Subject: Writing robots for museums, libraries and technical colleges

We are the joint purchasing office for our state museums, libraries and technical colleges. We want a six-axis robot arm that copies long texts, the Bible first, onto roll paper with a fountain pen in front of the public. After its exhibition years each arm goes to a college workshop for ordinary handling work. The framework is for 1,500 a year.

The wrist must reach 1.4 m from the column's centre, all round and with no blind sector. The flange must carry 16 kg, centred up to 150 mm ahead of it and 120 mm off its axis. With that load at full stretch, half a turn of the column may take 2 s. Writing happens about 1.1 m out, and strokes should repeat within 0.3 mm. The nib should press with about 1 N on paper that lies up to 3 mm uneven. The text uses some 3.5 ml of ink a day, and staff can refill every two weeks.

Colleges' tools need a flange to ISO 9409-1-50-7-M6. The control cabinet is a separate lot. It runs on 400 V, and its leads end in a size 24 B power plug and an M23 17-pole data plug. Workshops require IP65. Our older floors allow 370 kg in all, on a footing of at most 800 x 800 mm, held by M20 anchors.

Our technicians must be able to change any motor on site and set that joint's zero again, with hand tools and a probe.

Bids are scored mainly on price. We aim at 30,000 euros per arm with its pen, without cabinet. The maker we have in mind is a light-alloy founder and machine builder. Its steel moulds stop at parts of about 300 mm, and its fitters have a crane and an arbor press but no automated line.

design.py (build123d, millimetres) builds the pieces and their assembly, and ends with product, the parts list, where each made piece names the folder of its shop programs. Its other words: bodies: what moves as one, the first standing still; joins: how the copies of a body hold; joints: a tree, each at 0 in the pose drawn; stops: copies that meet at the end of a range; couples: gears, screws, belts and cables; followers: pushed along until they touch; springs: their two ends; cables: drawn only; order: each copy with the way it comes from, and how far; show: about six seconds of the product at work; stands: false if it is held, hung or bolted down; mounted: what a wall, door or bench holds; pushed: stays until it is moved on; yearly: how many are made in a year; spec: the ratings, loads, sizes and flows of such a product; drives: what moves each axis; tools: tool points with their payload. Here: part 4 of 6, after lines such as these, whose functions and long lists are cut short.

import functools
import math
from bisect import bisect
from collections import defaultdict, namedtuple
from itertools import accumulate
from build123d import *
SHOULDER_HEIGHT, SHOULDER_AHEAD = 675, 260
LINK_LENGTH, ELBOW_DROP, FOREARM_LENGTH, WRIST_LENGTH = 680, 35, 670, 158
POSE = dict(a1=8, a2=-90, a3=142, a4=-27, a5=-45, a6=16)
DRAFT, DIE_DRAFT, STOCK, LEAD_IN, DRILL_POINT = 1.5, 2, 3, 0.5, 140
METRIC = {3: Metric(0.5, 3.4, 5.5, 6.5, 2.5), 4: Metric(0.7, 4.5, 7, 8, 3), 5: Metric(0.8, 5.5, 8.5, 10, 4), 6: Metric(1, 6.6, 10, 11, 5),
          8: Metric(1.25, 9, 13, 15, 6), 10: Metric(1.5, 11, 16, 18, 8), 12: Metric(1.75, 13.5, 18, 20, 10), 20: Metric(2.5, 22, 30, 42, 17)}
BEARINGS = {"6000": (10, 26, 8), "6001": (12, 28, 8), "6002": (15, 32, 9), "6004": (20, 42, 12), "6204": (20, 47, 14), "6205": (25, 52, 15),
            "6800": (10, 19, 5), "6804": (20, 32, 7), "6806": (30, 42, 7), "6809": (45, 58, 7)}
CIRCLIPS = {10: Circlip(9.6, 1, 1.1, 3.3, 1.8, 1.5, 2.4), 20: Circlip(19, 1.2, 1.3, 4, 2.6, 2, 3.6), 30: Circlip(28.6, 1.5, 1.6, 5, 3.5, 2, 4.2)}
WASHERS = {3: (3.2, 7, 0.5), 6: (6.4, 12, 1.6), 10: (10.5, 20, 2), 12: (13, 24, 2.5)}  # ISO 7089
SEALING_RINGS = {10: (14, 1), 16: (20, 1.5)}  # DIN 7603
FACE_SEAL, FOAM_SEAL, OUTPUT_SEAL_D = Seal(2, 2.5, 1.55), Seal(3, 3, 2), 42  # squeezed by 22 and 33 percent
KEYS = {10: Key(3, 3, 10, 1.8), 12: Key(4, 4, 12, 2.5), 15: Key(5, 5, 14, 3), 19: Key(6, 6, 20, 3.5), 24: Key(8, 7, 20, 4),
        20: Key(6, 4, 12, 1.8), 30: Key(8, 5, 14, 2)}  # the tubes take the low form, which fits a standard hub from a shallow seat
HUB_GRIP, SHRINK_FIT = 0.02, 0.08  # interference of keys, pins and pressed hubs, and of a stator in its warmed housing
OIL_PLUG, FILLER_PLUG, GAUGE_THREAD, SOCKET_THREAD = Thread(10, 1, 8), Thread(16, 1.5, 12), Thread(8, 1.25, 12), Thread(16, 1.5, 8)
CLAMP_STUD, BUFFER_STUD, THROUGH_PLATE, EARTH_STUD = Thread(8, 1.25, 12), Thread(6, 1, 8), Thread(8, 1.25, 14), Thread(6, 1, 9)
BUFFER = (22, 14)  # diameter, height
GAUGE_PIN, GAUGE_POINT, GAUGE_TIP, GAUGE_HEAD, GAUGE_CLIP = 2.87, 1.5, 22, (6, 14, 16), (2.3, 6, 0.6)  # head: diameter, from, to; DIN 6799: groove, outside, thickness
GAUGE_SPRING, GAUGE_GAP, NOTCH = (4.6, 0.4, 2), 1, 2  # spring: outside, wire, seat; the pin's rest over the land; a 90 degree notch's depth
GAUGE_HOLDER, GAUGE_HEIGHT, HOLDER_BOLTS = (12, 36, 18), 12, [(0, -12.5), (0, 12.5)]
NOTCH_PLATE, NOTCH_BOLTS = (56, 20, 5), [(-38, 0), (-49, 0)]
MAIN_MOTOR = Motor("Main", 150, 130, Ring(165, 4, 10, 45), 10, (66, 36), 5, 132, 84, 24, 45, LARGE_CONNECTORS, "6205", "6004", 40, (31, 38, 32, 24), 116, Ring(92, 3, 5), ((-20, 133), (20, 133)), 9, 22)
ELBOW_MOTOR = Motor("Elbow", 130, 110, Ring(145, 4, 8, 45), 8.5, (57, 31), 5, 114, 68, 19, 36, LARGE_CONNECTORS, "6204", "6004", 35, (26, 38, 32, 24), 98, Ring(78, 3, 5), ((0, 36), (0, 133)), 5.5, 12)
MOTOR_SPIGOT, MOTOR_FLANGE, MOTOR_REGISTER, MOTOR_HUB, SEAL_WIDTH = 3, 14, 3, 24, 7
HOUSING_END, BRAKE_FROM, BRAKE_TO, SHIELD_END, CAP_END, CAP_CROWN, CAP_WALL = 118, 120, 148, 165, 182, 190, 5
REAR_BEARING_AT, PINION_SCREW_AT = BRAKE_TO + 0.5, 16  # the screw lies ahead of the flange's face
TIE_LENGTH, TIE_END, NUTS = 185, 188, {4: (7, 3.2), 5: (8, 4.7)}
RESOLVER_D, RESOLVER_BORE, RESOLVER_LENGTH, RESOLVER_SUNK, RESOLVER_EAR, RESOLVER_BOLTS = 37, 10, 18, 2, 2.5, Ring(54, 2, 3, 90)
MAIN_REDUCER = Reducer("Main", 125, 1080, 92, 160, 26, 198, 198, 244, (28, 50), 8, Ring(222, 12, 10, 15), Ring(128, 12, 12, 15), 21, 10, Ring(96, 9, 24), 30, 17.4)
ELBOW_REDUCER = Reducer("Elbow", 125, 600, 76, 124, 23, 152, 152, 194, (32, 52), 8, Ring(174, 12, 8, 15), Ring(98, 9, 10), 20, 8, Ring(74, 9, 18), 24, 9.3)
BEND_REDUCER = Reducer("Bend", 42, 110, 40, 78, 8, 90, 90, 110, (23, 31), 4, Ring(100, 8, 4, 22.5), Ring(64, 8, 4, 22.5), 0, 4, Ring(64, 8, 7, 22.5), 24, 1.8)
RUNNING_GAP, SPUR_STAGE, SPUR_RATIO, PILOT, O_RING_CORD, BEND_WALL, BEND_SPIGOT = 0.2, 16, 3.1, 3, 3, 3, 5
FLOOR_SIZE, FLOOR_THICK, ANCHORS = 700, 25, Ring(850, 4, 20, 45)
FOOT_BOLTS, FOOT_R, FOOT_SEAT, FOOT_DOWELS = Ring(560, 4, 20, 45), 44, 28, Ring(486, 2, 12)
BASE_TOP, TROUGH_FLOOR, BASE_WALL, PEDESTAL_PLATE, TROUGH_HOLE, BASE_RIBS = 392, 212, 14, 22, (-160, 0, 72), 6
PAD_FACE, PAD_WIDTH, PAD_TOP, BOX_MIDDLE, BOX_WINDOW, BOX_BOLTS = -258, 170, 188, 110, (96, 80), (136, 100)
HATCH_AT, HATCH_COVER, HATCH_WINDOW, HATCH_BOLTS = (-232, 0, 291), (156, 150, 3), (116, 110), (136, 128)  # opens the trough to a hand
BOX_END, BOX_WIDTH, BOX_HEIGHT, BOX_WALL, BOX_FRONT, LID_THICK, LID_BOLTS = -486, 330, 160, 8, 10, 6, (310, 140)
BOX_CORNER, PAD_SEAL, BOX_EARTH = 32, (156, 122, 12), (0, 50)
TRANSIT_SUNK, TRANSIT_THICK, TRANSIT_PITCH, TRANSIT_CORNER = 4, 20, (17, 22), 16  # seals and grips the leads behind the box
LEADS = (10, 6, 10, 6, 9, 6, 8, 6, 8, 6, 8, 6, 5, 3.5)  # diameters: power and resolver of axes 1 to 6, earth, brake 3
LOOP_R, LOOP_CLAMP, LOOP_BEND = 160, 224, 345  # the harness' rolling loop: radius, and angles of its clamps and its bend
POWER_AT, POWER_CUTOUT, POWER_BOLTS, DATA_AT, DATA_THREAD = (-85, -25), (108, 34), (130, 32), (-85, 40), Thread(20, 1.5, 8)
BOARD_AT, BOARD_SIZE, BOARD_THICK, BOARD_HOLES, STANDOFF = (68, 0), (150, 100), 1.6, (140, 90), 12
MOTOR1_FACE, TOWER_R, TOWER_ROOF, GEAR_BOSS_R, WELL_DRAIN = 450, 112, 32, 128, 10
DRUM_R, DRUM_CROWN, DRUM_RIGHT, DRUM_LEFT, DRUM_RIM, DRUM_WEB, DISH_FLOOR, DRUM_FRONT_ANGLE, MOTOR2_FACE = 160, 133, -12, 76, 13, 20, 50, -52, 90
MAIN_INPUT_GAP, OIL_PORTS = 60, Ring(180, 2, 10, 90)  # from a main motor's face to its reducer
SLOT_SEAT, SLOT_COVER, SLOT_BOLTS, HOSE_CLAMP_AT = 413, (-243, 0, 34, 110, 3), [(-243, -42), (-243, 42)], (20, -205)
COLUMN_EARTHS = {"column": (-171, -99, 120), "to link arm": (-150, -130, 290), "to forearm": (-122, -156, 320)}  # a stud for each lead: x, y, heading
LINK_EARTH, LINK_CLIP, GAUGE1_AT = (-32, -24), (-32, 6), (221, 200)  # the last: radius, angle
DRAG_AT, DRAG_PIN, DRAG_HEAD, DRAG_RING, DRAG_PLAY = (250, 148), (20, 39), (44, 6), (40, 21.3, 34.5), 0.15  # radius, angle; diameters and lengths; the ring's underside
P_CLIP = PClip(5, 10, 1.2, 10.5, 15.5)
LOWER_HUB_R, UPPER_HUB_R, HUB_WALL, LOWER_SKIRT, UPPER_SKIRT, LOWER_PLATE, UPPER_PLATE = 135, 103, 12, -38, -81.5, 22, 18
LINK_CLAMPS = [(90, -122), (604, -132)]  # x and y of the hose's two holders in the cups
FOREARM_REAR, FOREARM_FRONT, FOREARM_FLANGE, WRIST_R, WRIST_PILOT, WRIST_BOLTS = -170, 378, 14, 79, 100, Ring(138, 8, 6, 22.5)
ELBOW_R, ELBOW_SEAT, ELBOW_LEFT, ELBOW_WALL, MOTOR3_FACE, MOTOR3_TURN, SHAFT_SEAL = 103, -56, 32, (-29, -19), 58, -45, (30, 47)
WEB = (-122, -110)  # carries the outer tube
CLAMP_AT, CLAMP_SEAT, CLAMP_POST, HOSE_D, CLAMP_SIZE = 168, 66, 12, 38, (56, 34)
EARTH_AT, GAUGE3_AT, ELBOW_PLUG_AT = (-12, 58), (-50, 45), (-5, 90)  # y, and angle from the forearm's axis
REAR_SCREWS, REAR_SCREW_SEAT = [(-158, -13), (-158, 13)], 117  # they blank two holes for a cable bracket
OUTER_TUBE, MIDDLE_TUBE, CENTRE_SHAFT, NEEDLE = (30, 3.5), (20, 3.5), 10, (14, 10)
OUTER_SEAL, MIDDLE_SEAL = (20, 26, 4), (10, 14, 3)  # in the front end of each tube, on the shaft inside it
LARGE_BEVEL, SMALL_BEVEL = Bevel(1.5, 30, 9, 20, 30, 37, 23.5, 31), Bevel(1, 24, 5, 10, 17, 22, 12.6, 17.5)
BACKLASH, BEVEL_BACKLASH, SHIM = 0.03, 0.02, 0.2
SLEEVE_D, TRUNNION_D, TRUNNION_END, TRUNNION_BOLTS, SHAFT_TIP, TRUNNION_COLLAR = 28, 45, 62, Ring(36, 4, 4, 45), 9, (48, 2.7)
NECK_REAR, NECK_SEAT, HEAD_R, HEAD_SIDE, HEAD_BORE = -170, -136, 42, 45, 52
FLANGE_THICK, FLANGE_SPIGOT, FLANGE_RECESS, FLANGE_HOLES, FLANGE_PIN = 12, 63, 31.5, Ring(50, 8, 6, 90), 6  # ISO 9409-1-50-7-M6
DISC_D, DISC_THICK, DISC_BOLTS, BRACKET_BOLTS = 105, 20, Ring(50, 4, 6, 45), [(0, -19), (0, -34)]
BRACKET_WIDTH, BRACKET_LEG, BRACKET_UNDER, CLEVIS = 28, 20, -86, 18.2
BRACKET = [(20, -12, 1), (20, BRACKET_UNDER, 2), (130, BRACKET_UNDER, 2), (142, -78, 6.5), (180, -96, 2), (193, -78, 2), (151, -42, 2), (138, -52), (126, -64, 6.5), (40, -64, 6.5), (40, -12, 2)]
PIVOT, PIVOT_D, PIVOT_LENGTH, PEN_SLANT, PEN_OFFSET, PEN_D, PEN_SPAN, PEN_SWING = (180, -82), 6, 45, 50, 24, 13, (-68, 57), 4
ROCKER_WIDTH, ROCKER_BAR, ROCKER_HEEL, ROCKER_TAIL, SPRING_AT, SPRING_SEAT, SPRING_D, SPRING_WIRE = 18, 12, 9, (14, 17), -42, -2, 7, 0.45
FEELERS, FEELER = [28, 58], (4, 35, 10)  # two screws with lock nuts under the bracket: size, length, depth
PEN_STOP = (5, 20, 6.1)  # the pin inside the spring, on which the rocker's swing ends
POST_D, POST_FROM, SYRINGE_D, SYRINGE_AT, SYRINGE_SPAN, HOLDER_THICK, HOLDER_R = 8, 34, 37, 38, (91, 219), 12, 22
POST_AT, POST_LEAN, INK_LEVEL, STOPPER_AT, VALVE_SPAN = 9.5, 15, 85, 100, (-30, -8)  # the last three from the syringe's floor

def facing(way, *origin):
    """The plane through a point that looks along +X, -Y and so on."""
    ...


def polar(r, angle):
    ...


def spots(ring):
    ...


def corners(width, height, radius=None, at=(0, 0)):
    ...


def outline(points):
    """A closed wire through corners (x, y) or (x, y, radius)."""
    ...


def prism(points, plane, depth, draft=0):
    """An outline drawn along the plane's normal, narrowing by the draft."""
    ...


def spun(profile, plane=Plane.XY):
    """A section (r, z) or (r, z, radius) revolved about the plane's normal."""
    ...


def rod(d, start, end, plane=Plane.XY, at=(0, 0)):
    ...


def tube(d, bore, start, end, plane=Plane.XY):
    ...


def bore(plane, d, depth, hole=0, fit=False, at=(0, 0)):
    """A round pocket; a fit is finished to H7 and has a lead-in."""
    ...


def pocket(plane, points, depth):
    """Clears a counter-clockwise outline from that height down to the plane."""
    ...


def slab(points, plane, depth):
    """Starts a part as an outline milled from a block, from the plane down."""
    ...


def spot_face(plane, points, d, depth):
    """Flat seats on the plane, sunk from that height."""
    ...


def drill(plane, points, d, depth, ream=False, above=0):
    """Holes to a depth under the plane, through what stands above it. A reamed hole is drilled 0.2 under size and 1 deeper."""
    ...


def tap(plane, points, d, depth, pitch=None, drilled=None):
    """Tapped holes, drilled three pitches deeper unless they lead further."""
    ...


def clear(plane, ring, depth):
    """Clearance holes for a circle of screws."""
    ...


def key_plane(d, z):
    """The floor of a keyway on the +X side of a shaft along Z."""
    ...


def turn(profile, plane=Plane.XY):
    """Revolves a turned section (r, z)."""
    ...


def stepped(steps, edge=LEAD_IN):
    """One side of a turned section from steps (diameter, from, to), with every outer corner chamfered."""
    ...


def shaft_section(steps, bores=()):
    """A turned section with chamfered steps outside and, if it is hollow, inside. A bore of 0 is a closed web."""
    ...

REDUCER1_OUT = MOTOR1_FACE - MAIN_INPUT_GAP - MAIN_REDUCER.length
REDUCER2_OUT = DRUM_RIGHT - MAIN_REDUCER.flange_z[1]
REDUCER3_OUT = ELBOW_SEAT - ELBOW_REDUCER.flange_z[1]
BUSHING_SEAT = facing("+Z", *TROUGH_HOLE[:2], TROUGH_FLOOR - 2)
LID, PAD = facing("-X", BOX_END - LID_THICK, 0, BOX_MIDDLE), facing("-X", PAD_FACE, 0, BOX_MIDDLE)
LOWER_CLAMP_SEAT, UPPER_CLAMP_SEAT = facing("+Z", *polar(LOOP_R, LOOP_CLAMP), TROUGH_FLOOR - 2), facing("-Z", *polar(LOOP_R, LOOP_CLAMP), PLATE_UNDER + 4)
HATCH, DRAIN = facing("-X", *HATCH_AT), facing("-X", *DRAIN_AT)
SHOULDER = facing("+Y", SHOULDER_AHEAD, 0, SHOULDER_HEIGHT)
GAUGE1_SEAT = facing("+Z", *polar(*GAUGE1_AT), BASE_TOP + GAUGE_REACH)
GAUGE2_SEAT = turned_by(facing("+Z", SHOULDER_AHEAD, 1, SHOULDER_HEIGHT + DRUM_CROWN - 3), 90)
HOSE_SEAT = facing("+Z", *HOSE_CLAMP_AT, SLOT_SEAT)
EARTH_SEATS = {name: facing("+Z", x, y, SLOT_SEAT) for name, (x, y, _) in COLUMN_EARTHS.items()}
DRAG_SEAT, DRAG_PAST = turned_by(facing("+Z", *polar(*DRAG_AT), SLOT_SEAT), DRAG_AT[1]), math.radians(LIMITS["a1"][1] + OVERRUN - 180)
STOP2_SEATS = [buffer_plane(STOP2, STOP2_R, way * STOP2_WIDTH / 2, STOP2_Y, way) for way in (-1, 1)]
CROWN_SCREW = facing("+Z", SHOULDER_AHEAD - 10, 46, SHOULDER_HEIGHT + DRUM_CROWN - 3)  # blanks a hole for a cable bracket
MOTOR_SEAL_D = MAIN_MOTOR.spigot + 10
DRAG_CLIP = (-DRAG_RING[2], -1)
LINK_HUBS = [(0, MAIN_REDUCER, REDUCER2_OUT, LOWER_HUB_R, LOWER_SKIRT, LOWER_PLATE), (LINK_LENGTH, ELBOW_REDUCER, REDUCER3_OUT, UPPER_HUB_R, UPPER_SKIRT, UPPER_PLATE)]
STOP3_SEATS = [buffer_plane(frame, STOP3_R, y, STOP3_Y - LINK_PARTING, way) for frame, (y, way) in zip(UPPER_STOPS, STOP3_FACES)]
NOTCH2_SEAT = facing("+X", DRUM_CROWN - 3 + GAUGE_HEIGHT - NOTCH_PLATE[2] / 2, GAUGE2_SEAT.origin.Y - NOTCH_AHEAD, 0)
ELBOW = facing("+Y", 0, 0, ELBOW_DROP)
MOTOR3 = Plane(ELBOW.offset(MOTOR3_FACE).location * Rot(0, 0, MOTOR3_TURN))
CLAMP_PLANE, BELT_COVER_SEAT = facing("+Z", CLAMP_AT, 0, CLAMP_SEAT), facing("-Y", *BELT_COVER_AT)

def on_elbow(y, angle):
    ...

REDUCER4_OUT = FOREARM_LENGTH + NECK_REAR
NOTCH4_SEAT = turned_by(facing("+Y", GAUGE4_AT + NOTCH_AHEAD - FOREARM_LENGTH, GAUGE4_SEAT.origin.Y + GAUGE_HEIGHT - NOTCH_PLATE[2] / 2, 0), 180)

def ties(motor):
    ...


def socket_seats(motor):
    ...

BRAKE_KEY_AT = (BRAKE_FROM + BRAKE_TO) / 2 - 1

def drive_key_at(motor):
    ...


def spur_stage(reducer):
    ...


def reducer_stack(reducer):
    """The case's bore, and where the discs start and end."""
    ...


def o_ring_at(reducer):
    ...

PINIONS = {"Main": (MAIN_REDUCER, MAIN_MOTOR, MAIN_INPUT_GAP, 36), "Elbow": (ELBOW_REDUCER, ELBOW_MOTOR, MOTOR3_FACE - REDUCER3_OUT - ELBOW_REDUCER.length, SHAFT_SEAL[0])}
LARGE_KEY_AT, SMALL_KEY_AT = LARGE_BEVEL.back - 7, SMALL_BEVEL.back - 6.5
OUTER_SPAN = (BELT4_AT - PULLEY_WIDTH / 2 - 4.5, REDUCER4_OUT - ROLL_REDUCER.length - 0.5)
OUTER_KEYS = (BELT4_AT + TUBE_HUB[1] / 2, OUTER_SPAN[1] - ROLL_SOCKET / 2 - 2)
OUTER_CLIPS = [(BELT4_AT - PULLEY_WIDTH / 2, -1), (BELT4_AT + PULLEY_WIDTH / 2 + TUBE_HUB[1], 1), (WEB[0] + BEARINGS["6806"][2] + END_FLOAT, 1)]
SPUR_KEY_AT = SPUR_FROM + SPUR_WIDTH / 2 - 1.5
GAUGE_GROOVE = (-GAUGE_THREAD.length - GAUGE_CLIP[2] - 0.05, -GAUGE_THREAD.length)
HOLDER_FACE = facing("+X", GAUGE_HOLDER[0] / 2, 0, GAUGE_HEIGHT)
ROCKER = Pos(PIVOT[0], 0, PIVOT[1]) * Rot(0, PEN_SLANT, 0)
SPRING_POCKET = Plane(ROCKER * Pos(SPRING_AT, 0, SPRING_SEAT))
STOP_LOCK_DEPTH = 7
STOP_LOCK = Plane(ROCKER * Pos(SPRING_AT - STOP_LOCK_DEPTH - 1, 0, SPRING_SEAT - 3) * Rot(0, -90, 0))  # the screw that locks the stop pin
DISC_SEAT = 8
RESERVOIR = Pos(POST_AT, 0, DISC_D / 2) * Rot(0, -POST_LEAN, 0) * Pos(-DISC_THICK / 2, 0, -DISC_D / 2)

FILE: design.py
def make_tool_disc():
    back, front = facing("-X"), facing("+X", DISC_THICK, 0, 0)
    with BuildPart() as disc:
        turn(shaft_section([(FLANGE_RECESS - 0.05, -4, 0), (DISC_D, 0, DISC_THICK)]), facing("+X"))
        drill(facing("-X"), [(0, -FLANGE_HOLES.pcd / 2)], FLANGE_PIN + 0.05, 7, ream=True)
        seat = facing("+X", DISC_THICK - DISC_SEAT + 1.5, 0, 0)
        spot_face(seat, spots(DISC_BOLTS), METRIC[6].counterbore, DISC_SEAT - 1.5)
        clear(seat, DISC_BOLTS, DISC_THICK - DISC_SEAT + 1.5)
        tap(front, BRACKET_BOLTS, 5, 13)
        post_seat = Plane(RESERVOIR * Pos(DISC_THICK / 2, 0, DISC_D / 2 - 2))
        spot_face(post_seat, [(0, 0)], POST_D + 3, 4)
        drill(post_seat, [(0, 0)], POST_D - 2 * HUB_GRIP, DISC_D / 2 - POST_FROM - 1.5, ream=True)
    return disc.part


def make_pen_bracket():
    side = facing("-Y", 0, -BRACKET_WIDTH / 2, 0)
    back, front, under = facing("-X", DISC_THICK, 0, 0), facing("+X", DISC_THICK + BRACKET_LEG, 0, 0), facing("-Z", 0, 0, BRACKET_UNDER)
    with BuildPart() as bracket:
        slab(BRACKET, side, BRACKET_WIDTH)
        drill(side, [PIVOT], PIVOT_D - HUB_GRIP, BRACKET_WIDTH + 1, ream=True)
        pocket(under.offset(-26), corners(46, 14, 4.5, (94, 0)), 26)
        tap(under, [(x, 0) for x in FEELERS], FEELER[0], FEELER[2] + 2)
        pocket(back.offset(-BRACKET_LEG - 1), corners(14, 14, 4.5, (0, 50)), BRACKET_LEG + 1)
        drill(back, [(y, -z) for y, z in BRACKET_BOLTS], METRIC[5].clearance, BRACKET_LEG + 1)
        spot_face(front.offset(-5.5), BRACKET_BOLTS, METRIC[5].counterbore, 5.5)
        pocket(Plane(ROCKER * Pos(-ROCKER_HEEL, 0, 0) * Rot(0, 90, 0)), corners(70, CLEVIS, 6), 34)
        spot_face(SPRING_POCKET, [(0, 0)], SPRING_D + 1, 8)
        drill(SPRING_POCKET, [(0, 0)], PEN_STOP[0] - HUB_GRIP, PEN_STOP[2], ream=True)
        tap(STOP_LOCK, [(0, 0)], 3, STOP_LOCK_DEPTH)
    return bracket.part


def make_pen_rocker():
    half, (low, high) = ROCKER_BAR / 2, ROCKER_TAIL
    top = PEN_OFFSET + PEN_D / 2 + 6
    shape = [(half, -11, 2), (half, top, 1), (-half, top, 1), (-half, high, 3.2), (SPRING_AT - 7, high, 0.5), (SPRING_AT - 7, low, 0.5), (-half, low, 3.2), (-half, -4, 3.2), (-ROCKER_HEEL, -8, 1), (-ROCKER_HEEL, -11, 1)]
    side = facing("-Y", 0, -ROCKER_WIDTH / 2, 0)
    with BuildPart() as rocker:
        slab(shape, side, ROCKER_WIDTH)
        drill(side, [(0, 0)], PIVOT_D + 0.05, ROCKER_WIDTH + 1, ream=True)
        drill(facing("+X", half, 0, PEN_OFFSET), [(0, 0)], PEN_D + 0.1, ROCKER_BAR + 4)
        tap(facing("+Z", 0, 0, top), [(0, 0)], 4, 8, drilled=9)
        spot_face(facing("-Z", SPRING_AT, 0, low + 1), [(0, 0)], SPRING_D + 1, 1)
    return rocker.part


SPRING_LENGTH = ROCKER_TAIL[0] + 1 - SPRING_SEAT


def make_pen_spring():
    with BuildPart() as spring:
        add(tube(SPRING_D, SPRING_D - 2 * SPRING_WIRE, 0, SPRING_LENGTH))
    return spring.part


def make_pen():
    """Barrel and feed along Z, with the ink's way to the nib."""
    top, tip = PEN_SPAN
    with BuildPart() as pen:
        add(spun([(1.5, top), (PEN_D / 2, top, 1), (PEN_D / 2, tip - 34), (5.3, tip - 21), (5.8, tip - 20), (5.8, tip - 18), (1.5, tip - 18)]))
    return pen.part


def make_nib():
    tip = PEN_SPAN[1]
    with BuildPart() as nib:
        add(spun([(0.4, tip - 18), (3.2, tip - 18), (3.2, tip - 9), (0.7, tip), (0.4, tip)]))
        add(prism([(-4, tip - 14), (-0.5, tip + 0.2), (-4, tip + 0.2)], facing("-Y", 0, 4, 0), 8), mode=Mode.SUBTRACT)
    return nib.part


HOLDER_AT = SYRINGE_SPAN[1] - 2 - HOLDER_THICK


def make_reservoir_post():
    with BuildPart() as post:
        add(rod(POST_D, POST_FROM, HOLDER_AT + HOLDER_THICK))
    return post.part


HOLDER = [(0, -HOLDER_R, 4), (SYRINGE_AT + HOLDER_R, -HOLDER_R, HOLDER_R - 2), (SYRINGE_AT + HOLDER_R, HOLDER_R, HOLDER_R - 2), (0, HOLDER_R, 4)]
HOLDER_SIDES = [facing(way, DISC_THICK / 2, y, HOLDER_THICK / 2) for way, y in (("+Y", HOLDER_R), ("-Y", -HOLDER_R))]


def make_reservoir_holder():
    top = facing("+Z", 0, 0, HOLDER_THICK)
    with BuildPart() as holder:
        slab(HOLDER, top, HOLDER_THICK)
        bore(top, SYRINGE_D + 0.2, HOLDER_THICK + 0.5, at=(SYRINGE_AT, 0))
        drill(top, [(DISC_THICK / 2, 0)], POST_D + 0.1, HOLDER_THICK + 0.5)
        for side in HOLDER_SIDES:
            tap(side, [(0, 0)], 4, HOLDER_R - 2.5, drilled=HOLDER_R - 1)
    return holder.part


def make_syringe():
    low, high = SYRINGE_SPAN
    r = SYRINGE_D / 2
    with BuildPart() as barrel:
        add(spun([(1.5, low - 16), (3, low - 16), (3.5, low - 3), (r, low, 1), (r, high + 8), (r - 1.5, high + 8), (r - 1.5, low + 1.5), (1.5, low - 1)]))
        add(prism(corners(SYRINGE_D + 3, 58, 12), Plane.XY.offset(high - 2), 2).cut(rod(SYRINGE_D - 1, low, high + 1)))
    return barrel.part


def make_ink():
    with BuildPart() as ink:
        add(rod(SYRINGE_D - 3, SYRINGE_SPAN[0] + 1.5, SYRINGE_SPAN[0] + INK_LEVEL))
    return ink.part


def make_syringe_stopper():
    """Lets air in through a membrane, and no ink out when the wrist turns over."""
    r, low = SYRINGE_D / 2 - 1.2, SYRINGE_SPAN[0] + STOPPER_AT
    with BuildPart() as stopper:
        add(spun([(0, low), (r, low, 1), (r, low + 8, 1), (3, low + 8), (3, low + 2), (0, low + 2)]))
    return stopper.part


def make_ink_valve():
    """A needle valve, which has no opening pressure. Wide open, the 11 mbar over it drive the air out of hose and pen; then it is set to the
    0.14 ml an hour that the writing takes from a head of 23 to 32 mbar, and the pen's finned feed evens out the strokes. It is shut for a halt."""
    low, high = (SYRINGE_SPAN[0] + z for z in VALVE_SPAN)
    with BuildPart() as valve:
        add(spun([(1.5, low), (3, low), (4.5, low + 4), (4.5, high), (1.5, high)]))
        add(spun([(4, low + 6), (5.5, low + 6, 0.5), (5.5, low + 14, 0.5), (4, low + 14)]))
        add(make_syringe(), mode=Mode.SUBTRACT)
    return valve.part


# ================================================================ standard parts
def make_screw(size, length):
    """ISO 4762"""
    with BuildPart() as screw:
        tip, head = min(0.12 * size, 0.6), METRIC[size].head / 2
        add(spun([(0, -length), (size / 2 - tip, -length), (size / 2, tip - length), (size / 2, 0), (head, 0), (head, 0.9 * size), (0.9 * head, size), (0, size)]))
        with BuildSketch(Plane.XY.offset(size)):
            RegularPolygon(METRIC[size].socket / 2, 6, major_radius=False)
        extrude(amount=-0.55 * size, mode=Mode.SUBTRACT)
    return screw.part


def make_set_screw(size, length):
    """ISO 4026"""
    with BuildPart() as screw:
        add(spun([(0, -length), (0.38 * size, -length), (size / 2, 0.12 * size - length), (size / 2, 0), (0, 0)]))
        with BuildSketch():
            RegularPolygon(size / 4, 6, major_radius=False)
        extrude(amount=-0.55 * size, mode=Mode.SUBTRACT)
    return screw.part


def make_tie_rod(size):
    """DIN 976"""
    with BuildPart() as stud:
        add(rod(size, -TIE_LENGTH, 0))
    return stud.part


def make_nut(size):
    """ISO 4032"""
    flats, height = NUTS[size]
    with BuildPart() as nut:
        with BuildSketch():
            RegularPolygon(flats / 2, 6, major_radius=False)
            Circle(size / 2, mode=Mode.SUBTRACT)
        extrude(amount=height)
    return nut.part


def make_dowel(d, length):
    """ISO 2338 or, hardened, ISO 8734"""
    with BuildPart() as pin:
        add(spun([(0, 0), *stepped([(d, 0, length)], d / 10), (0, length)]))
    return pin.part


def make_key(key):
    """DIN 6885 A"""
    with BuildPart() as piece:
        with BuildSketch():
            SlotOverall(key.length, key.width)
        extrude(amount=key.height)
    return piece.part


def make_bearing_ring(name, outer):
    d, outside, width = BEARINGS[name]
    split = d + 0.32 * (outside - d)
    with BuildPart() as ring:
        edge = stepped([(outside, 0, width)], 0.3) if outer else [(-r, z) for r, z in stepped([(-d, 0, width)], 0.3)]
        add(spun([*edge, *((split / 2 + 0.2 * outer, z) for z in (width, 0))]))
    return ring.part


def make_needle_bearing():
    with BuildPart() as cup:
        add(tube(NEEDLE[0], CENTRE_SHAFT + 0.04, 0, NEEDLE[1]))
    return cup.part


def make_shaft_seal(d, outside, width=SEAL_WIDTH):
    """DIN 3760 A; the lip points to +Z."""
    r, h, w = d / 2, (outside - d) / 2, width
    with BuildPart() as seal:
        add(spun([(r + a * h, b * w) for a, b in [(0.93, 0), (1, 0.1), (1, 0.9), (0.93, 1), (0.76, 1), (0.72, 0.28), (0.3, 0.28), (0.3, 0.95), (0.2, 0.95), (0, 0.72), (0.2, 0.28), (0.22, 0)]]))
    return seal.part


def make_o_ring(d, cord):
    with BuildPart() as ring:
        Torus((d + cord) / 2, cord / 2)
    return ring.part


def make_cord_seal(line, seal):
    """An endless cord as it lies in its groove."""
    path = outline(line)
    with BuildPart() as ring:
        with BuildSketch(Plane(path @ 0, z_dir=path % 0)):
            Circle(seal.cord / 2)
        sweep(path=path)
    return ring.part


def make_washer(inside, outside, thick):
    with BuildPart() as washer:
        add(tube(outside, inside, 0, thick))
    return washer.part


def make_wave_washer(wave):
    def edge(d):
        half = (wave.height - wave.sheet) / 2
        return Edge.make_spline([(*polar(d / 2, angle), half + polar(half, 3 * angle)[0]) for angle in range(0, 360, 10)], periodic=True)

    with BuildPart() as washer:
        extrude(Face.make_surface_from_curves(edge(wave.bore), edge(wave.outside)), amount=wave.sheet, dir=(0, 0, 1))
    return washer.part


def make_circlip(clip):
    """DIN 471, sprung into its groove."""
    inner, across = clip.groove / 2, clip.gap / 2 + clip.hole
    down = math.sqrt((inner + clip.lug - clip.hole) ** 2 - across ** 2)
    with BuildPart() as ring:
        with BuildSketch():
            with Locations((0, 0.2 * clip.back)):
                Circle(inner + 0.8 * clip.back)
            with Locations((-across, -0.6 * inner), (across, -0.6 * inner)):
                Rectangle(2 * clip.hole, inner + clip.lug, align=(Align.CENTER, Align.MAX))
            Circle(inner + clip.lug, mode=Mode.INTERSECT)
            Circle(inner, mode=Mode.SUBTRACT)
            Rectangle(clip.gap, inner + 2 * clip.lug, align=(Align.CENTER, Align.MAX), mode=Mode.SUBTRACT)
            with Locations((-across, -down), (across, -down)):
                Circle(clip.hole / 2, mode=Mode.SUBTRACT)
        extrude(amount=clip.thick)
    return ring.part


def make_bore_circlip(clip):
    """DIN 472, sprung into its groove."""
    outer, across = clip.groove / 2, clip.gap / 2 + clip.hole
    down = math.sqrt((outer - clip.lug + clip.hole) ** 2 - across ** 2)
    with BuildPart() as ring:
        with BuildSketch():
            Circle(outer)
            with Locations((0, -0.2 * clip.back)):
                Circle(outer - 0.8 * clip.back, mode=Mode.SUBTRACT)
            with Locations((-across, 0), (across, 0)):
                Rectangle(2 * clip.hole, outer, align=(Align.CENTER, Align.MAX))
            Circle(outer, mode=Mode.INTERSECT)
            Circle(outer - clip.lug, mode=Mode.SUBTRACT)
            Rectangle(clip.gap, clip.groove, align=(Align.CENTER, Align.MAX), mode=Mode.SUBTRACT)
            with Locations((-across, -down), (across, -down)):
                Circle(clip.hole / 2, mode=Mode.SUBTRACT)
        extrude(amount=clip.thick)
    return ring.part


def make_e_clip(groove_d, outside, thick):
    """DIN 6799, open toward +X."""
    with BuildPart() as clip:
        with BuildSketch():
            Circle(outside / 2)
            Circle(groove_d / 2, mode=Mode.SUBTRACT)
            Rectangle(outside, 0.84 * groove_d, align=(Align.MIN, Align.CENTER), mode=Mode.SUBTRACT)
        extrude(amount=thick)
    return clip.part


def make_end_cap():
    with BuildPart() as cap:
        add(spun([(0, 0), (HEAD_BORE / 2, 0, 1), (HEAD_BORE / 2, -SEAL_WIDTH), (HEAD_BORE / 2 - 2, -SEAL_WIDTH), (HEAD_BORE / 2 - 2, -2), (0, -2)]))
    return cap.part


def make_screw_plug(thread):
    """DIN 908"""
    with BuildPart() as plug_:
        add(spun(shaft_section([(thread.d, -thread.length, 0), (thread.d + 4 + (thread.d > 12), 0, 3)])))
        with BuildSketch(Plane.XY.offset(3)):
            RegularPolygon(thread.d / 4, 6, major_radius=False)
        extrude(amount=-0.625 * thread.length, mode=Mode.SUBTRACT)
    return plug_.part


def make_buffer():
    with BuildPart() as buffer:
        add(spun([(0, -BUFFER_STUD.length), (BUFFER_STUD.d / 2, -BUFFER_STUD.length), (BUFFER_STUD.d / 2, 0), (BUFFER[0] / 2, 0), (BUFFER[0] / 2, BUFFER[1], 3), (4, BUFFER[1]), (4, BUFFER[1] - 3), (0, BUFFER[1] - 3)]))
    return buffer.part


CLAMP_MIDDLE = CLAMP_POST + CLAMP_SIZE[0] / 2 - 2


def make_hose_clamp(cap=False):
    """A ribbed ring on a post with an M8 stud; the hose runs along Y. Its cap snaps on once the hose lies in it."""
    (d, width), axis = CLAMP_SIZE, facing("+Y", 0, 0, CLAMP_MIDDLE)
    with BuildPart() as clamp:
        add([rod(CLAMP_STUD.d, -CLAMP_STUD.length, 0), rod(16, 0, CLAMP_POST + 2)])
        add(spun([(0, -width / 2), (d / 2 - 3, -width / 2, 2), (d / 2 - 3, -8), (d / 2, -8, 1), (d / 2, 8, 1), (d / 2 - 3, 8), (d / 2 - 3, width / 2, 2), (0, width / 2)], axis))
        add(rod(HOSE_D, -width, width, axis), mode=Mode.SUBTRACT)
        split(bisect_by=Plane.XY.offset(CLAMP_MIDDLE), keep=Keep.TOP if cap else Keep.BOTTOM)
    return clamp.part


def make_grommet():
    r = TROUGH_HOLE[2] / 2 + HUB_GRIP
    with BuildPart() as grommet:
        add(spun([(r - 3, -BASE_WALL), (r - 1, -BASE_WALL), (r, 1 - BASE_WALL), (r, 0), (r + 3, 0), (r + 3, 3, 1), (r - 3, 3, 2)]))
    return grommet.part


TRANSIT_HOLES = [((k // 3 - 2) * TRANSIT_PITCH[0], (1 - k % 3) * TRANSIT_PITCH[1]) for k in range(len(LEADS))]


def make_cable_transit():
    with BuildPart() as block:
        with BuildSketch():
            RectangleRounded(BOX_WINDOW[0] + 1, BOX_WINDOW[1] + 1, TRANSIT_CORNER + 0.5)
            for at, d in zip(TRANSIT_HOLES, LEADS):
                with Locations(at):
                    Circle(d / 2, mode=Mode.SUBTRACT)
        extrude(amount=-TRANSIT_THICK)
    return block.part


def make_earth_tag():
    with BuildPart() as tag:
        with BuildSketch():
            Circle(6)
            Circle(METRIC[6].clearance / 2, mode=Mode.SUBTRACT)
        extrude(amount=1.5)
        add(prism([(4, -3), (9, -3), (9, 3), (4, 3)], Plane.XY, 1.5))
    return tag.part


def make_cable_clip():
    """Drawn shut; the lead runs along Y."""
    d, width, band, screw_at, end = P_CLIP
    axis = facing("+Y", 0, 0, d / 2 + band)
    with BuildPart() as clip:
        add([rod(d + 2 * band, -width / 2, width / 2, axis), prism([(0, -width / 2), (end, -width / 2, 4), (end, width / 2, 4), (0, width / 2)], Plane.XY, 2 * band)])
        add([rod(d, -width, width, axis), rod(4.4, 0, 2 * band, at=(screw_at, 0))], mode=Mode.SUBTRACT)
    return clip.part


def make_standoff():
    with BuildPart() as post:
        with BuildSketch():
            RegularPolygon(5.5 / 2, 6, major_radius=False)
            Circle(3 / 2, mode=Mode.SUBTRACT)
        extrude(amount=STANDOFF)
    return post.part


def make_power_socket():
    """A bulkhead housing of size 24 B with its keyed inserts."""
    with BuildPart() as socket:
        add(prism(corners(POWER_BOLTS[0] + 10, POWER_BOLTS[1] + 11, 4), Plane.XY, 4))
        add(prism(corners(POWER_CUTOUT[0] + 10, POWER_CUTOUT[1] + 6, 5), Plane.XY, 28))
        add(prism(corners(POWER_CUTOUT[0] - 4, POWER_CUTOUT[1] - 4, 3), Plane.XY, -16))
        add(prism(corners(POWER_CUTOUT[0], POWER_CUTOUT[1] - 2, 3), Plane.XY.offset(14), 14), mode=Mode.SUBTRACT)
        add([rod(METRIC[4].clearance, 0, 4, at=p) for p in corners(*POWER_BOLTS)], mode=Mode.SUBTRACT)
    return socket.part


def make_data_socket():
    with BuildPart() as socket:
        add(spun(shaft_section([(DATA_THREAD.d, -DATA_THREAD.length, 0), (28, 0, 5), (23, 5, 22)])))
        add(rod(19, 8, 22), mode=Mode.SUBTRACT)
    return socket.part


# ================================================================ where everything stands, and in which order it is put there
places, bodies, joins = defaultdict(list), defaultdict(list), []
FLIP = Rot(180, 0, 0)


def put(piece, body, at):
    places[piece].append(at)
    bodies[body].append(name := f"{piece}-{len(places[piece])}")
    return name


def point(at, *p):
    return [round(v, 4) for v in (at * Pos(*p)).position]


def way(at, *p):
    return [round(v, 6) for v in (at * Pos(*p)).position - at.position]


def step(copies, at, travel, along=(0, 0, 1)):
    """The copies come from the +Z side of that frame."""
    return {"put": [copies] if isinstance(copies, str) else list(copies), "from": way(at, *along), "travel": travel}


def group(name, first, *steps):
    return {"group": name, "steps": [{"put": [first] if isinstance(first, str) else list(first)}, *steps]}


def screws(size, length, body, at, points, kind="Screw"):
    return step([put(f"{kind} M{size}x{length}", body, at * Pos(*p)) for p in points], at, length + 5)


def bolted(ring, length, body, at, kind="Screw"):
    return screws(ring.size, length, body, at, spots(ring), kind)


def screws_from_outside(size, length, body, at, points, kind="Screw"):
    """Screws under an overhang are brought in from the side."""
    return [{"put": [put(f"{kind} M{size}x{length}", body, at * Pos(x, y, 0))], "path": [way(at, 0, 0, length + 10), way(at, 2 * x, 2 * y, 0)]} for x, y in points]


def screwed_in(piece, body, at):
    return step(put(piece, body, at), at, 20)


def sealed(piece, size, body, at):
    """A plug on its copper ring."""
    return [step(put(f"Sealing ring M{size}", body, at), at, 5), screwed_in(piece, body, at * Pos(0, 0, SEALING_RINGS[size][1]))]


def washered(size, length, body, at, points, kind="Washer"):
    return [step([put(f"{kind} M{size}", body, at * Pos(*p)) for p in points], at, 5), screws(size, length, body, at * Pos(0, 0, WASHERS[size][2]), points)]


def earthed(body, at, name=None):
    """One lead's tag on a spot that is left bare of paint, and sealed with varnish afterwards; the lead leaves along +X."""
    STUDS[name or body] = body, at
    return [step(put("Earth tag", body, at), at, 10), *washered(EARTH_STUD.d, 12, body, at * Pos(0, 0, 1.5), [(0, 0)])]


def hose_clamp(body, at, out=0):
    """The saddle, and then its cap. Under a roof each leaves by a lift and a move along the hose."""
    halves = [(put("Hose clamp", body, at), CLAMP_STUD.length + 1), (put("Hose clamp cap", body, at), 3)]
    return [{"put": [half], "path": [way(at, 0, 0, lift), way(at, 0, out, 0), way(at, 0, 0, 130)]} if out else step(half, at, 20) for half, lift in halves]


def gauge(axis, body, at, marked):
    """A cartridge with its pin, spring and clip; the marked copy has the notch."""
    name = f"gauge {axis}"
    cartridge, spring, pin = put("Gauge cartridge", body, at), put("Gauge spring", body, at * Pos(0, 0, GAUGE_SPRING[2])), put("Gauge pin", name, at)
    clip = put("Gauge clip", name, at * Pos(0, 0, GAUGE_GROOVE[1] - GAUGE_CLIP[2]))
    GAUGES[axis] = dict(body=body, at=at, cartridge=cartridge, spring=spring, pin=pin, clip=clip, marked=marked)
    return [group(name, cartridge, step(spring, at, 20), step(pin, at, 45), step(clip, at, 8, (-1, 0, 0))), step("@" + name, at, GAUGE_TIP + 3)]


def held_gauge(axis, body, at, marked):
    """A holder is screwed down with its cartridge in it."""
    name = f"holder {axis}"
    return [group(name, put("Gauge holder", body, at), *gauge(axis, body, on(at, HOLDER_FACE), marked)), step("@" + name, at, 20), screws(4, 25, body, at * Pos(0, 0, GAUGE_HOLDER[2]), HOLDER_BOLTS)]


def notch_plate(piece, body, at):
    return [step(piece, at, 10), screws(4, 12, body, at * Pos(0, 0, NOTCH_PLATE[2]), NOTCH_BOLTS, "Painted screw")]


def shimmed(gear, body, at, travel=25):
    """The shim behind a bevel gear, chosen when its mesh is tried."""
    return step(put(f"Shim {gear.bore}", body, at * Pos(0, 0, gear.back - SHIM)), at * FLIP, travel)


def in_groove(piece, body, at, seal=FACE_SEAL):
    """A seal in the groove of a face that looks along +Z."""
    return step(put(piece, body, at * Pos(0, 0, -seal.depth / 2)), at, 8)


def face_ring(d, body, at):
    return in_groove(f"O-ring {d - FACE_SEAL.cord}x{FACE_SEAL.cord}", body, at)


def pressed(piece, body, at, seat, how="press"):
    """Without a seat it only slides into its place."""
    name = put(piece, body, at)
    joins.extend([[name, seat, how]] if seat else [])
    return name


def clipped(d, body, at, clip, travel=60):
    """A circlip, spread and brought on from the shaft's rear end, or from its front end if the travel is negative."""
    z, side = clip
    return step(put(f"Circlip {d}", body, at * Pos(0, 0, z - CIRCLIPS[d].thick * (side < 0))), at * FLIP if travel > 0 else at, abs(travel))


def locked(gear, body, at):
    """The set screw that keeps a bevel gear where its mesh was set."""
    return screwed_in("Set screw M3x3", body, on(at, "+Y", 0, gear.bore / 2 + 3, gear.screw_at))


def bearing(size, at, body, housing, turning, shaft):
    return [pressed(f"Bearing {size} outer ring", body, at, housing), pressed(f"Bearing {size} inner ring", turning, at, shaft)]


def keyed(body, at, shaft, d, z, out=0):
    """A key in its shaft. Inside a housing it leaves by a lift and a move along the shaft."""
    seat, key = at * key_plane(d, z).location, KEYS[d]
    name = pressed(f"Key {key.width}x{key.height}x{key.length}", body, seat, shaft)
    return {"put": [name], "path": [way(seat, 0, 0, key.sunk + 0.5), way(seat, out, 0, 0)]} if out else step(name, seat, 10)


def build_motor(axis, motor, body, at, spin=0):
    """The bench group of one motor; its rotor is a body of its own, turned by spin."""
    kind, rotor, turned = f"{motor.name} motor", f"rotor {axis}", at * Rot(0, 0, spin)
    flange, housing, shield = (put(f"{kind} {part}", body, at) for part in ("flange", "housing", "shield"))
    shaft, stack = put(f"{kind} shaft", rotor, turned), pressed(f"{kind} stator", body, at, housing)
    magnets = pressed(f"{kind} rotor", rotor, turned, shaft)
    rear = at * Pos(0, 0, SHIELD_END)
    sockets = [at * seat.location for _, seat in socket_seats(motor)]
    steps = group(
        f"motor {axis}", flange,
        step(bearing(motor.front, at * Pos(0, 0, MOTOR_HUB - BEARINGS[motor.front][2]), body, flange, rotor, shaft), at, 25),
        group(rotor, shaft, step(magnets, at, 140), keyed(rotor, turned, shaft, motor.steps[3], BRAKE_KEY_AT)),
        step("@" + rotor, at, 80),  # a tube anvil backs the bearing's inner ring through the seal's empty bore; the seal follows, over a sleeve on the shaft's end
        step(pressed(f"Shaft seal {BEARINGS[motor.front][0]}x{motor.seal}", body, at * Pos(0, 0, SEAL_WIDTH - MOTOR_SPIGOT) * FLIP, flange), at * FLIP, motor.reach + SEAL_WIDTH),
        group(f"stator {axis}", housing, step([stack, put(f"{kind} windings", body, at)], at, 100)),
        step(f"@stator {axis}", at, 180),
        step([put(f"{kind} brake", body, at), put(f"{kind} brake disc", rotor, turned)], at, 70),
        step(bearing(motor.rear, at * Pos(0, 0, REAR_BEARING_AT), body, None, rotor, shaft), at, 40),
        step(put(f"Wave washer {motor.rear}", body, at * Pos(0, 0, REAR_BEARING_AT + BEARINGS[motor.rear][2])), at, 30),
        step(shield, at, 80),
        bolted(motor.brake_bolts, 20, body, rear * Pos(0, 0, -motor.brake_bolts.size - 2)),
        step([put("Resolver stator", body, rear), pressed("Resolver rotor", rotor, rear, shaft)], at, 25),
        bolted(RESOLVER_BOLTS, 8, body, rear * Pos(0, 0, RESOLVER_EAR)),
        step(put(f"{kind} cap", body, at), at, 30),
        step([put(f"Tie rod M{motor.tie_size}x{TIE_LENGTH}", body, at * Pos(*p, TIE_END)) for p in ties(motor)], at, TIE_LENGTH + 5),
        step([put(f"Nut M{motor.tie_size}", body, at * Pos(*p, CAP_END)) for p in ties(motor)], at, 15),
        step([put(f"{connector.name} socket", body, seat) for connector, seat in zip(motor.connectors, sockets)], sockets[0], 15),
        keyed(rotor, turned, shaft, motor.shaft, drive_key_at(motor)))
    if motor.name in PINIONS:
        steps["steps"] += [step(REDUCERS[axis]["input"], at * FLIP, 50), screwed_in("Set screw M4x6", rotor, on(turned, "+Y", 0, motor.shaft / 2 + 6, -PINION_SCREW_AT))]
    MOTORS[axis] = dict(at=at, body=body, shaft=shaft, stator=stack, rotor=magnets, sockets=sockets, motor=motor)
    return steps


def mount_motor(axis, length, plug_turns):
    """Sets a motor on its seat, bolts it down and plugs it in."""
    unit = MOTORS[axis]
    unit["plugs"] = [seat * Rot(0, 0, angle) for seat, angle in zip(unit["sockets"], plug_turns)]
    return [step(f"@motor {axis}", unit["at"], 260), bolted(unit["motor"].bolts, length, unit["body"], unit["at"] * Pos(0, 0, MOTOR_FLANGE)),
            step([put(f"{connector.name} plug", unit["body"], at) for connector, at in zip(unit["motor"].connectors, unit["plugs"])], unit["plugs"][0], 14)]


def build_reducer(axis, reducer, case, output, drive):
    """The parts of one bought unit. Its case, output and input are each given as (body, place)."""
    kind, (_, start, end), (body, at), (moved, out) = f"{reducer.name} reducer", reducer_stack(reducer), case, output
    parts = [put(f"{kind} case", body, at), *(put(f"{kind} bearing", body, at * Pos(0, 0, z)) for z in (reducer.disc + 0.5, end + 0.5)),
             put(f"{kind} carrier", moved, out), *(put(f"{kind} disc", moved, out * Pos(0, 0, z)) for z in (start, (start + end) / 2 + 2 * RUNNING_GAP)),
             *(put(f"{kind} crankshaft", moved, out * Pos(*p)) for p in spots(reducer.pillars)[::3] if spur_stage(reducer)), put(f"{kind} input", *drive)]
    REDUCERS[axis] = dict(case=parts[0], driven=parts[0 if reducer is BEND_REDUCER else -2], input=parts[-1], reducer=reducer)
    ring = put(f"O-ring {reducer.body - 5}x{O_RING_CORD}", body, at * Pos(0, 0, o_ring_at(reducer)))
    return group(f"reducer {axis}", parts[:-1] if spur_stage(reducer) else parts, step(ring, at * FLIP if reducer is BEND_REDUCER else at, 60))


def case_screws(reducer, length, body, at, kind="Screw"):
    return bolted(reducer.bolts, length, body, at * Pos(0, 0, reducer.flange_z[0]) * FLIP, kind)

def build_cartridge(name, at, body, turning, spin, *first):
    """A cross shaft in its sleeve, with the bevel gear on its inner end. The first steps are done on the bare sleeve."""
    turned, (d, _, width) = at * Rot(0, 0, spin), BEARINGS["6800"]
    sleeve, shaft = put("Bearing sleeve", body, at), put("Cross shaft", turning, turned)
    gear, spur = put("Small bevel gear", turning, turned), put("Spur gear", turning, turned)
    bench = group(name, sleeve, *first, step(bearing("6800", at * Pos(0, 0, SMALL_BEVEL.back), body, None, turning, shaft), at * FLIP, 15), step(shaft, at, 70),
                  step(bearing("6800", at * Pos(0, 0, TRUNNION_END - width), body, None, turning, shaft), at, 30),
                  shimmed(SMALL_BEVEL, turning, turned), keyed(turning, turned, shaft, d, SMALL_KEY_AT), step(gear, at * FLIP, 25), locked(SMALL_BEVEL, turning, turned), keyed(turning, turned, shaft, d, SPUR_KEY_AT))
    return gear, spur, [bench, step("@" + name, at, 100), bolted(TRUNNION_BOLTS, 25, body, at * Pos(0, 0, TRUNNION_END))]


def on(frame, *where):
    return frame * (where[0] if isinstance(where[0], Plane) else facing(*where)).location


def oil_plugs(body, at, points=((0, 0),)):
    return [part for p in points for part in sealed("Oil plug", OIL_PLUG.d, body, at * Pos(*p))]


MOTORS, REDUCERS, STUDS, GAUGES = {}, {}, {}, {}
COLUMN = Pos(0, 0, FLOOR_THICK) * Rot(0, 0, -90)
BASE = COLUMN * Rot(0, 0, -POSE["a1"])
LINK = COLUMN * Pos(SHOULDER_AHEAD, 0, SHOULDER_HEIGHT) * Rot(0, POSE["a2"], 0)
FOREARM = LINK * Pos(LINK_LENGTH, 0, 0) * Rot(0, POSE["a3"], 0) * Pos(0, 0, -ELBOW_DROP)
NECK = FOREARM * Pos(FOREARM_LENGTH, 0, 0) * Rot(POSE["a4"], 0, 0)
FORK = NECK * Rot(0, POSE["a5"], 0)
TOOL = FORK * Pos(WRIST_LENGTH, 0, 0) * Rot(POSE["a6"], 0, 0)

# ---------------------------------------------------------------- base and axis 1
floor_plate, base, column = put("Floor plate", "base", BASE * Pos(0, 0, -FLOOR_THICK)), put("Base", "base", BASE), put("Column", "column", COLUMN)
case1, motor1 = COLUMN * Pos(0, 0, REDUCER1_OUT), COLUMN * Pos(0, 0, MOTOR1_FACE) * Rot(0, 0, 90)
input1, under_pedestal = motor1 * Pos(0, 0, REDUCER1_OUT - MOTOR1_FACE), on(BASE, "-Z", 0, 0, REDUCER1_OUT - PEDESTAL_PLATE)
lid, box_wall = on(BASE, LID), on(BASE, "-X", PAD_FACE - BOX_FRONT, 0, BOX_MIDDLE)
lid_inside, board_holes = lid * Pos(*BOARD_AT, -LID_THICK) * FLIP, corners(*BOARD_HOLES)
board_at, transit = lid_inside * Pos(0, 0, STANDOFF), on(BASE, PAD.offset(-TRANSIT_SUNK))
loop_clamps = on(BASE, LOWER_CLAMP_SEAT) * Rot(0, 0, LOOP_CLAMP), on(COLUMN, UPPER_CLAMP_SEAT) * Rot(0, 0, -LOOP_CLAMP)
hatch, drag_at = on(BASE, HATCH), on(COLUMN, DRAG_SEAT)
drag_stop = put("Drag stop", "drag stop", drag_at)
drag_ring = pressed("Buffer ring", "drag stop", drag_at * Pos(0, 0, -DRAG_RING[2]), drag_stop)
order = [
    {"put": [floor_plate]},
    step([pressed("Dowel 12x40", "base", BASE * Pos(*p, -20), floor_plate) for p in spots(FOOT_DOWELS)], BASE, 25),
    build_reducer("a1", MAIN_REDUCER, ("column", case1), ("base", BASE * Pos(0, 0, REDUCER1_OUT)), ("rotor a1", input1)),
    group("column", column, step("@reducer a1", case1 * FLIP, 110), case_screws(MAIN_REDUCER, 40, "column", case1), *hose_clamp("column", loop_clamps[1]),
          step(drag_stop, drag_at, 45), step(drag_ring, drag_at * FLIP, 30), clipped(DRAG_PIN[0], "drag stop", drag_at, DRAG_CLIP, 10)),
    group("turntable", base,
          step(pressed("Grommet", "base", on(BASE, BUSHING_SEAT), base), BASE, 20),
          *hose_clamp("base", loop_clamps[0]),
          *oil_plugs("base", on(BASE, DRAIN)),
          face_ring(OUTPUT_SEAL_D, "base", BASE * Pos(0, 0, REDUCER1_OUT)),
          step("@column", BASE, 120),
          *washered(MAIN_REDUCER.output.size, 40, "base", under_pedestal, spots(MAIN_REDUCER.output))),
    step("@turntable", BASE, 40),
    *screws_from_outside(FOOT_BOLTS.size, 50, "base", BASE * Pos(0, 0, FOOT_SEAT), spots(FOOT_BOLTS)),
    step(pressed("Cable transit", "base", transit, base), transit, 30),
    group("box", put("Connection box", "base", BASE), in_groove("Box seal", "base", on(BASE, PAD) * FLIP, FOAM_SEAL), *earthed("base", box_wall * Pos(BOX_EARTH[0], -BOX_EARTH[1]) * Rot(0, 0, 180))),
    step("@box", lid, 30),
    screws(8, 25, "base", box_wall, corners(*BOX_BOLTS)),
    group("lid", put("Box lid", "base", lid),
          step([put("Standoff", "base", lid_inside * Pos(*p)) for p in board_holes], lid_inside, 15),
          *washered(3, 12, "base", lid * Pos(*BOARD_AT), board_holes, "Nylon washer"),
          step(put("Resolver board", "base", board_at), board_at, 15),
          screws(3, 6, "base", board_at * Pos(0, 0, BOARD_THICK), board_holes),
          step(put("Power socket", "base", lid * Pos(*POWER_AT)), lid, 25),
          screws(4, 10, "base", lid * Pos(*POWER_AT, 4), corners(*POWER_BOLTS)),
          screwed_in("Data socket", "base", lid * Pos(*DATA_AT))),
    in_groove("Lid seal", "base", lid * Pos(0, 0, -LID_THICK), FOAM_SEAL),
    step("@lid", lid, 50),
    screws(5, 20, "base", lid, corners(*LID_BOLTS)),
    *oil_plugs("column", COLUMN * Pos(0, 0, MOTOR1_FACE - 1), spots(OIL_PORTS)),
    face_ring(MOTOR_SEAL_D, "column", motor1),
    build_motor("a1", MAIN_MOTOR, "column", motor1),
    *mount_motor("a1", 30, (90, 90)),
    step(put("Slot cover", "column", COLUMN * Pos(0, 0, SLOT_SEAT)), COLUMN, 15),
    screws(6, 12, "column", COLUMN * Pos(0, 0, SLOT_SEAT + SLOT_COVER[4]), SLOT_BOLTS),
    step(put("Hatch cover", "base", hatch), hatch, 15),
    screws(6, 12, "base", hatch * Pos(0, 0, HATCH_COVER[2]), corners(*HATCH_BOLTS)),
    *hose_clamp("column", on(COLUMN, HOSE_SEAT) * Rot(0, 0, 90)),
    *(part for name, seat in EARTH_SEATS.items() for part in earthed("column", on(COLUMN, seat) * Rot(0, 0, COLUMN_EARTHS[name][2]), name)),
    *gauge("a1", "column", on(COLUMN, GAUGE1_SEAT), base)]

# ---------------------------------------------------------------- axis 2 and the link arm
case2, motor2 = on(COLUMN, SHOULDER.offset(REDUCER2_OUT)), on(COLUMN, SHOULDER.offset(MOTOR2_FACE)) * Rot(0, 0, 90)
lower_cup, link = on(LINK, "-Y", 0, REDUCER2_OUT - LOWER_PLATE, 0), put("Link arm", "link arm", LINK)
notch2 = put("Notch plate", "link arm", on(LINK, NOTCH2_SEAT))
buffers2, buffers3 = ([put("Stop buffer", body, on(frame, seat)) for seat in seats] for body, frame, seats in (("column", COLUMN, STOP2_SEATS), ("link arm", LINK, STOP3_SEATS)))
link_clamps = [on(LINK, "-Y", x, y, 0) * Rot(0, 0, -90) for x, y in LINK_CLAMPS]
order += [
    build_reducer("a2", MAIN_REDUCER, ("column", case2), ("link arm", on(LINK, "+Y", 0, REDUCER2_OUT, 0)), ("rotor a2", case2 * Rot(0, 0, 90))),
    step("@reducer a2", case2 * FLIP, 110),
    case_screws(MAIN_REDUCER, 40, "column", case2),
    *oil_plugs("column", on(COLUMN, SHOULDER.offset(DISH_FLOOR - 1)), spots(OIL_PORTS)),
    face_ring(MOTOR_SEAL_D, "column", motor2),
    build_motor("a2", MAIN_MOTOR, "column", motor2),
    *mount_motor("a2", 30, (-45, -45)),
    *(step(buffer, on(COLUMN, seat), 10) for buffer, seat in zip(buffers2, STOP2_SEATS)),
    group("link arm", link, *(face_ring(OUTPUT_SEAL_D, "link arm", on(LINK, "+Y", x, output, 0)) for x, _, output, *_ in LINK_HUBS),
          *(step(buffer, on(LINK, seat), 10) for buffer, seat in zip(buffers3, STOP3_SEATS))),
    step("@link arm", lower_cup, 60),
    *washered(MAIN_REDUCER.output.size, 40, "link arm", lower_cup, spots(MAIN_REDUCER.output)),
    *oil_plugs("link arm", lower_cup),
    *earthed("link arm", lower_cup * Pos(*LINK_EARTH) * Rot(0, 0, 90)),
    step(put("Cable clip", "link arm", lower_cup * Pos(*LINK_CLIP)), lower_cup, 10),
    screws(4, 10, "link arm", lower_cup * Pos(*LINK_CLIP, 2 * P_CLIP.band), [(P_CLIP.screw_at, 0)]),
    *hose_clamp("link arm", link_clamps[0], -30),
    screws(8, 10, "column", on(COLUMN, CROWN_SCREW), [(0, 0)], "Painted screw"),
    *notch_plate(notch2, "link arm", on(LINK, NOTCH2_SEAT)),
    *held_gauge("a2", "column", on(COLUMN, GAUGE2_SEAT), notch2)]

# ---------------------------------------------------------------- axis 3 and the forearm
forearm, upper_cup = put("Forearm", "forearm", FOREARM), on(LINK, "-Y", LINK_LENGTH, REDUCER3_OUT - UPPER_PLATE, 0)
case3, motor3 = on(FOREARM, ELBOW.offset(REDUCER3_OUT)), on(FOREARM, MOTOR3) * Rot(0, 0, 180)
order += [
    build_reducer("a3", ELBOW_REDUCER, ("forearm", case3), ("link arm", on(LINK, "+Y", LINK_LENGTH, REDUCER3_OUT, 0)), ("rotor a3", motor3 * Pos(0, 0, REDUCER3_OUT - MOTOR3_FACE))),
    group("forearm", forearm,
          step(pressed("Shaft seal 30x47", "forearm", on(FOREARM, ELBOW.offset(ELBOW_WALL[0] + SEAL_WIDTH)) * FLIP, forearm), case3 * FLIP, 50),
          step("@reducer a3", case3 * FLIP, 130),
          case_screws(ELBOW_REDUCER, 35, "forearm", case3)),
    step("@forearm", case3, 60),
    *washered(ELBOW_REDUCER.output.size, 35, "link arm", upper_cup, spots(ELBOW_REDUCER.output)),
    *oil_plugs("link arm", upper_cup),
    build_motor("a3", ELBOW_MOTOR, "forearm", motor3),
    *mount_motor("a3", 30, (0, 0)),
    *oil_plugs("forearm", on(FOREARM, on_elbow(*ELBOW_PLUG_AT))),
    *held_gauge("a3", "forearm", on(FOREARM, on_elbow(*GAUGE3_AT)), link),
    *hose_clamp("link arm", link_clamps[1], 50),
    *hose_clamp("forearm", on(FOREARM, CLAMP_PLANE)),
    screws(5, 8, "forearm", on(FOREARM, "+Z", 0, 0, REAR_SCREW_SEAT), REAR_SCREWS, "Painted screw"),
    *earthed("forearm", on(FOREARM, on_elbow(*EARTH_AT)) * Rot(0, 0, -90))]

# ---------------------------------------------------------------- axis 4 and the three shafts in the forearm
# Gears stand with a tooth in a gap: of two that mesh, one is turned by half a pitch.
TUBES = on(FOREARM, "+X") * Rot(0, 0, 90)
centre_spin = POSE["a4"] + 180 / SMALL_BEVEL.teeth - 90
CENTRE, REARWARD = TUBES * Rot(0, 0, centre_spin), TUBES * FLIP
outer_tube, middle_tube, centre_shaft = put("Outer tube", "tube a4", TUBES), put("Middle tube", "tube a5", TUBES), put("Centre shaft", "rotor a6", CENTRE)
neck, case4 = put("Wrist neck", "neck", NECK), on(FOREARM, "-X", REDUCER4_OUT, 0, 0)
apex5, apex6 = (frame * Pos(0, 0, FOREARM_LENGTH) * FLIP for frame in (TUBES, CENTRE))
bevel5, bevel6 = put("Large bevel gear", "tube a5", apex5), put("Small bevel gear", "rotor a6", apex6)
wrist_housing, notch4 = put("Wrist housing", "forearm", FOREARM), put("Notch plate", "neck", on(NECK, NOTCH4_SEAT))
order += [
    step(bearing("6806", TUBES * Pos(0, 0, WEB[0]), "forearm", forearm, "tube a4", None), REARWARD, 70),
    group("outer tube", outer_tube, clipped(OUTER_TUBE[0], "tube a4", TUBES, OUTER_CLIPS[2]),
          step(pressed("Outer tube seal", "tube a4", TUBES * Pos(0, 0, OUTER_SPAN[1] - OUTER_SEAL[2] - LEAD_IN), outer_tube), TUBES, 10)),
    step("@outer tube", TUBES, 560),
    group("wrist housing", wrist_housing, step(pressed("Shaft seal 30x47", "forearm", on(FOREARM, "+X", FOREARM_FRONT - 4, 0, 0), wrist_housing), REARWARD, 15)),
    step("@wrist housing", TUBES, 80),
    *screws_from_outside(WRIST_BOLTS.size, 25, "forearm", on(FOREARM, "-X", FOREARM_FRONT - FOREARM_FLANGE, 0, 0), spots(WRIST_BOLTS), "Painted screw"),
    keyed("tube a4", TUBES, outer_tube, OUTER_TUBE[0], OUTER_KEYS[1], out=80),
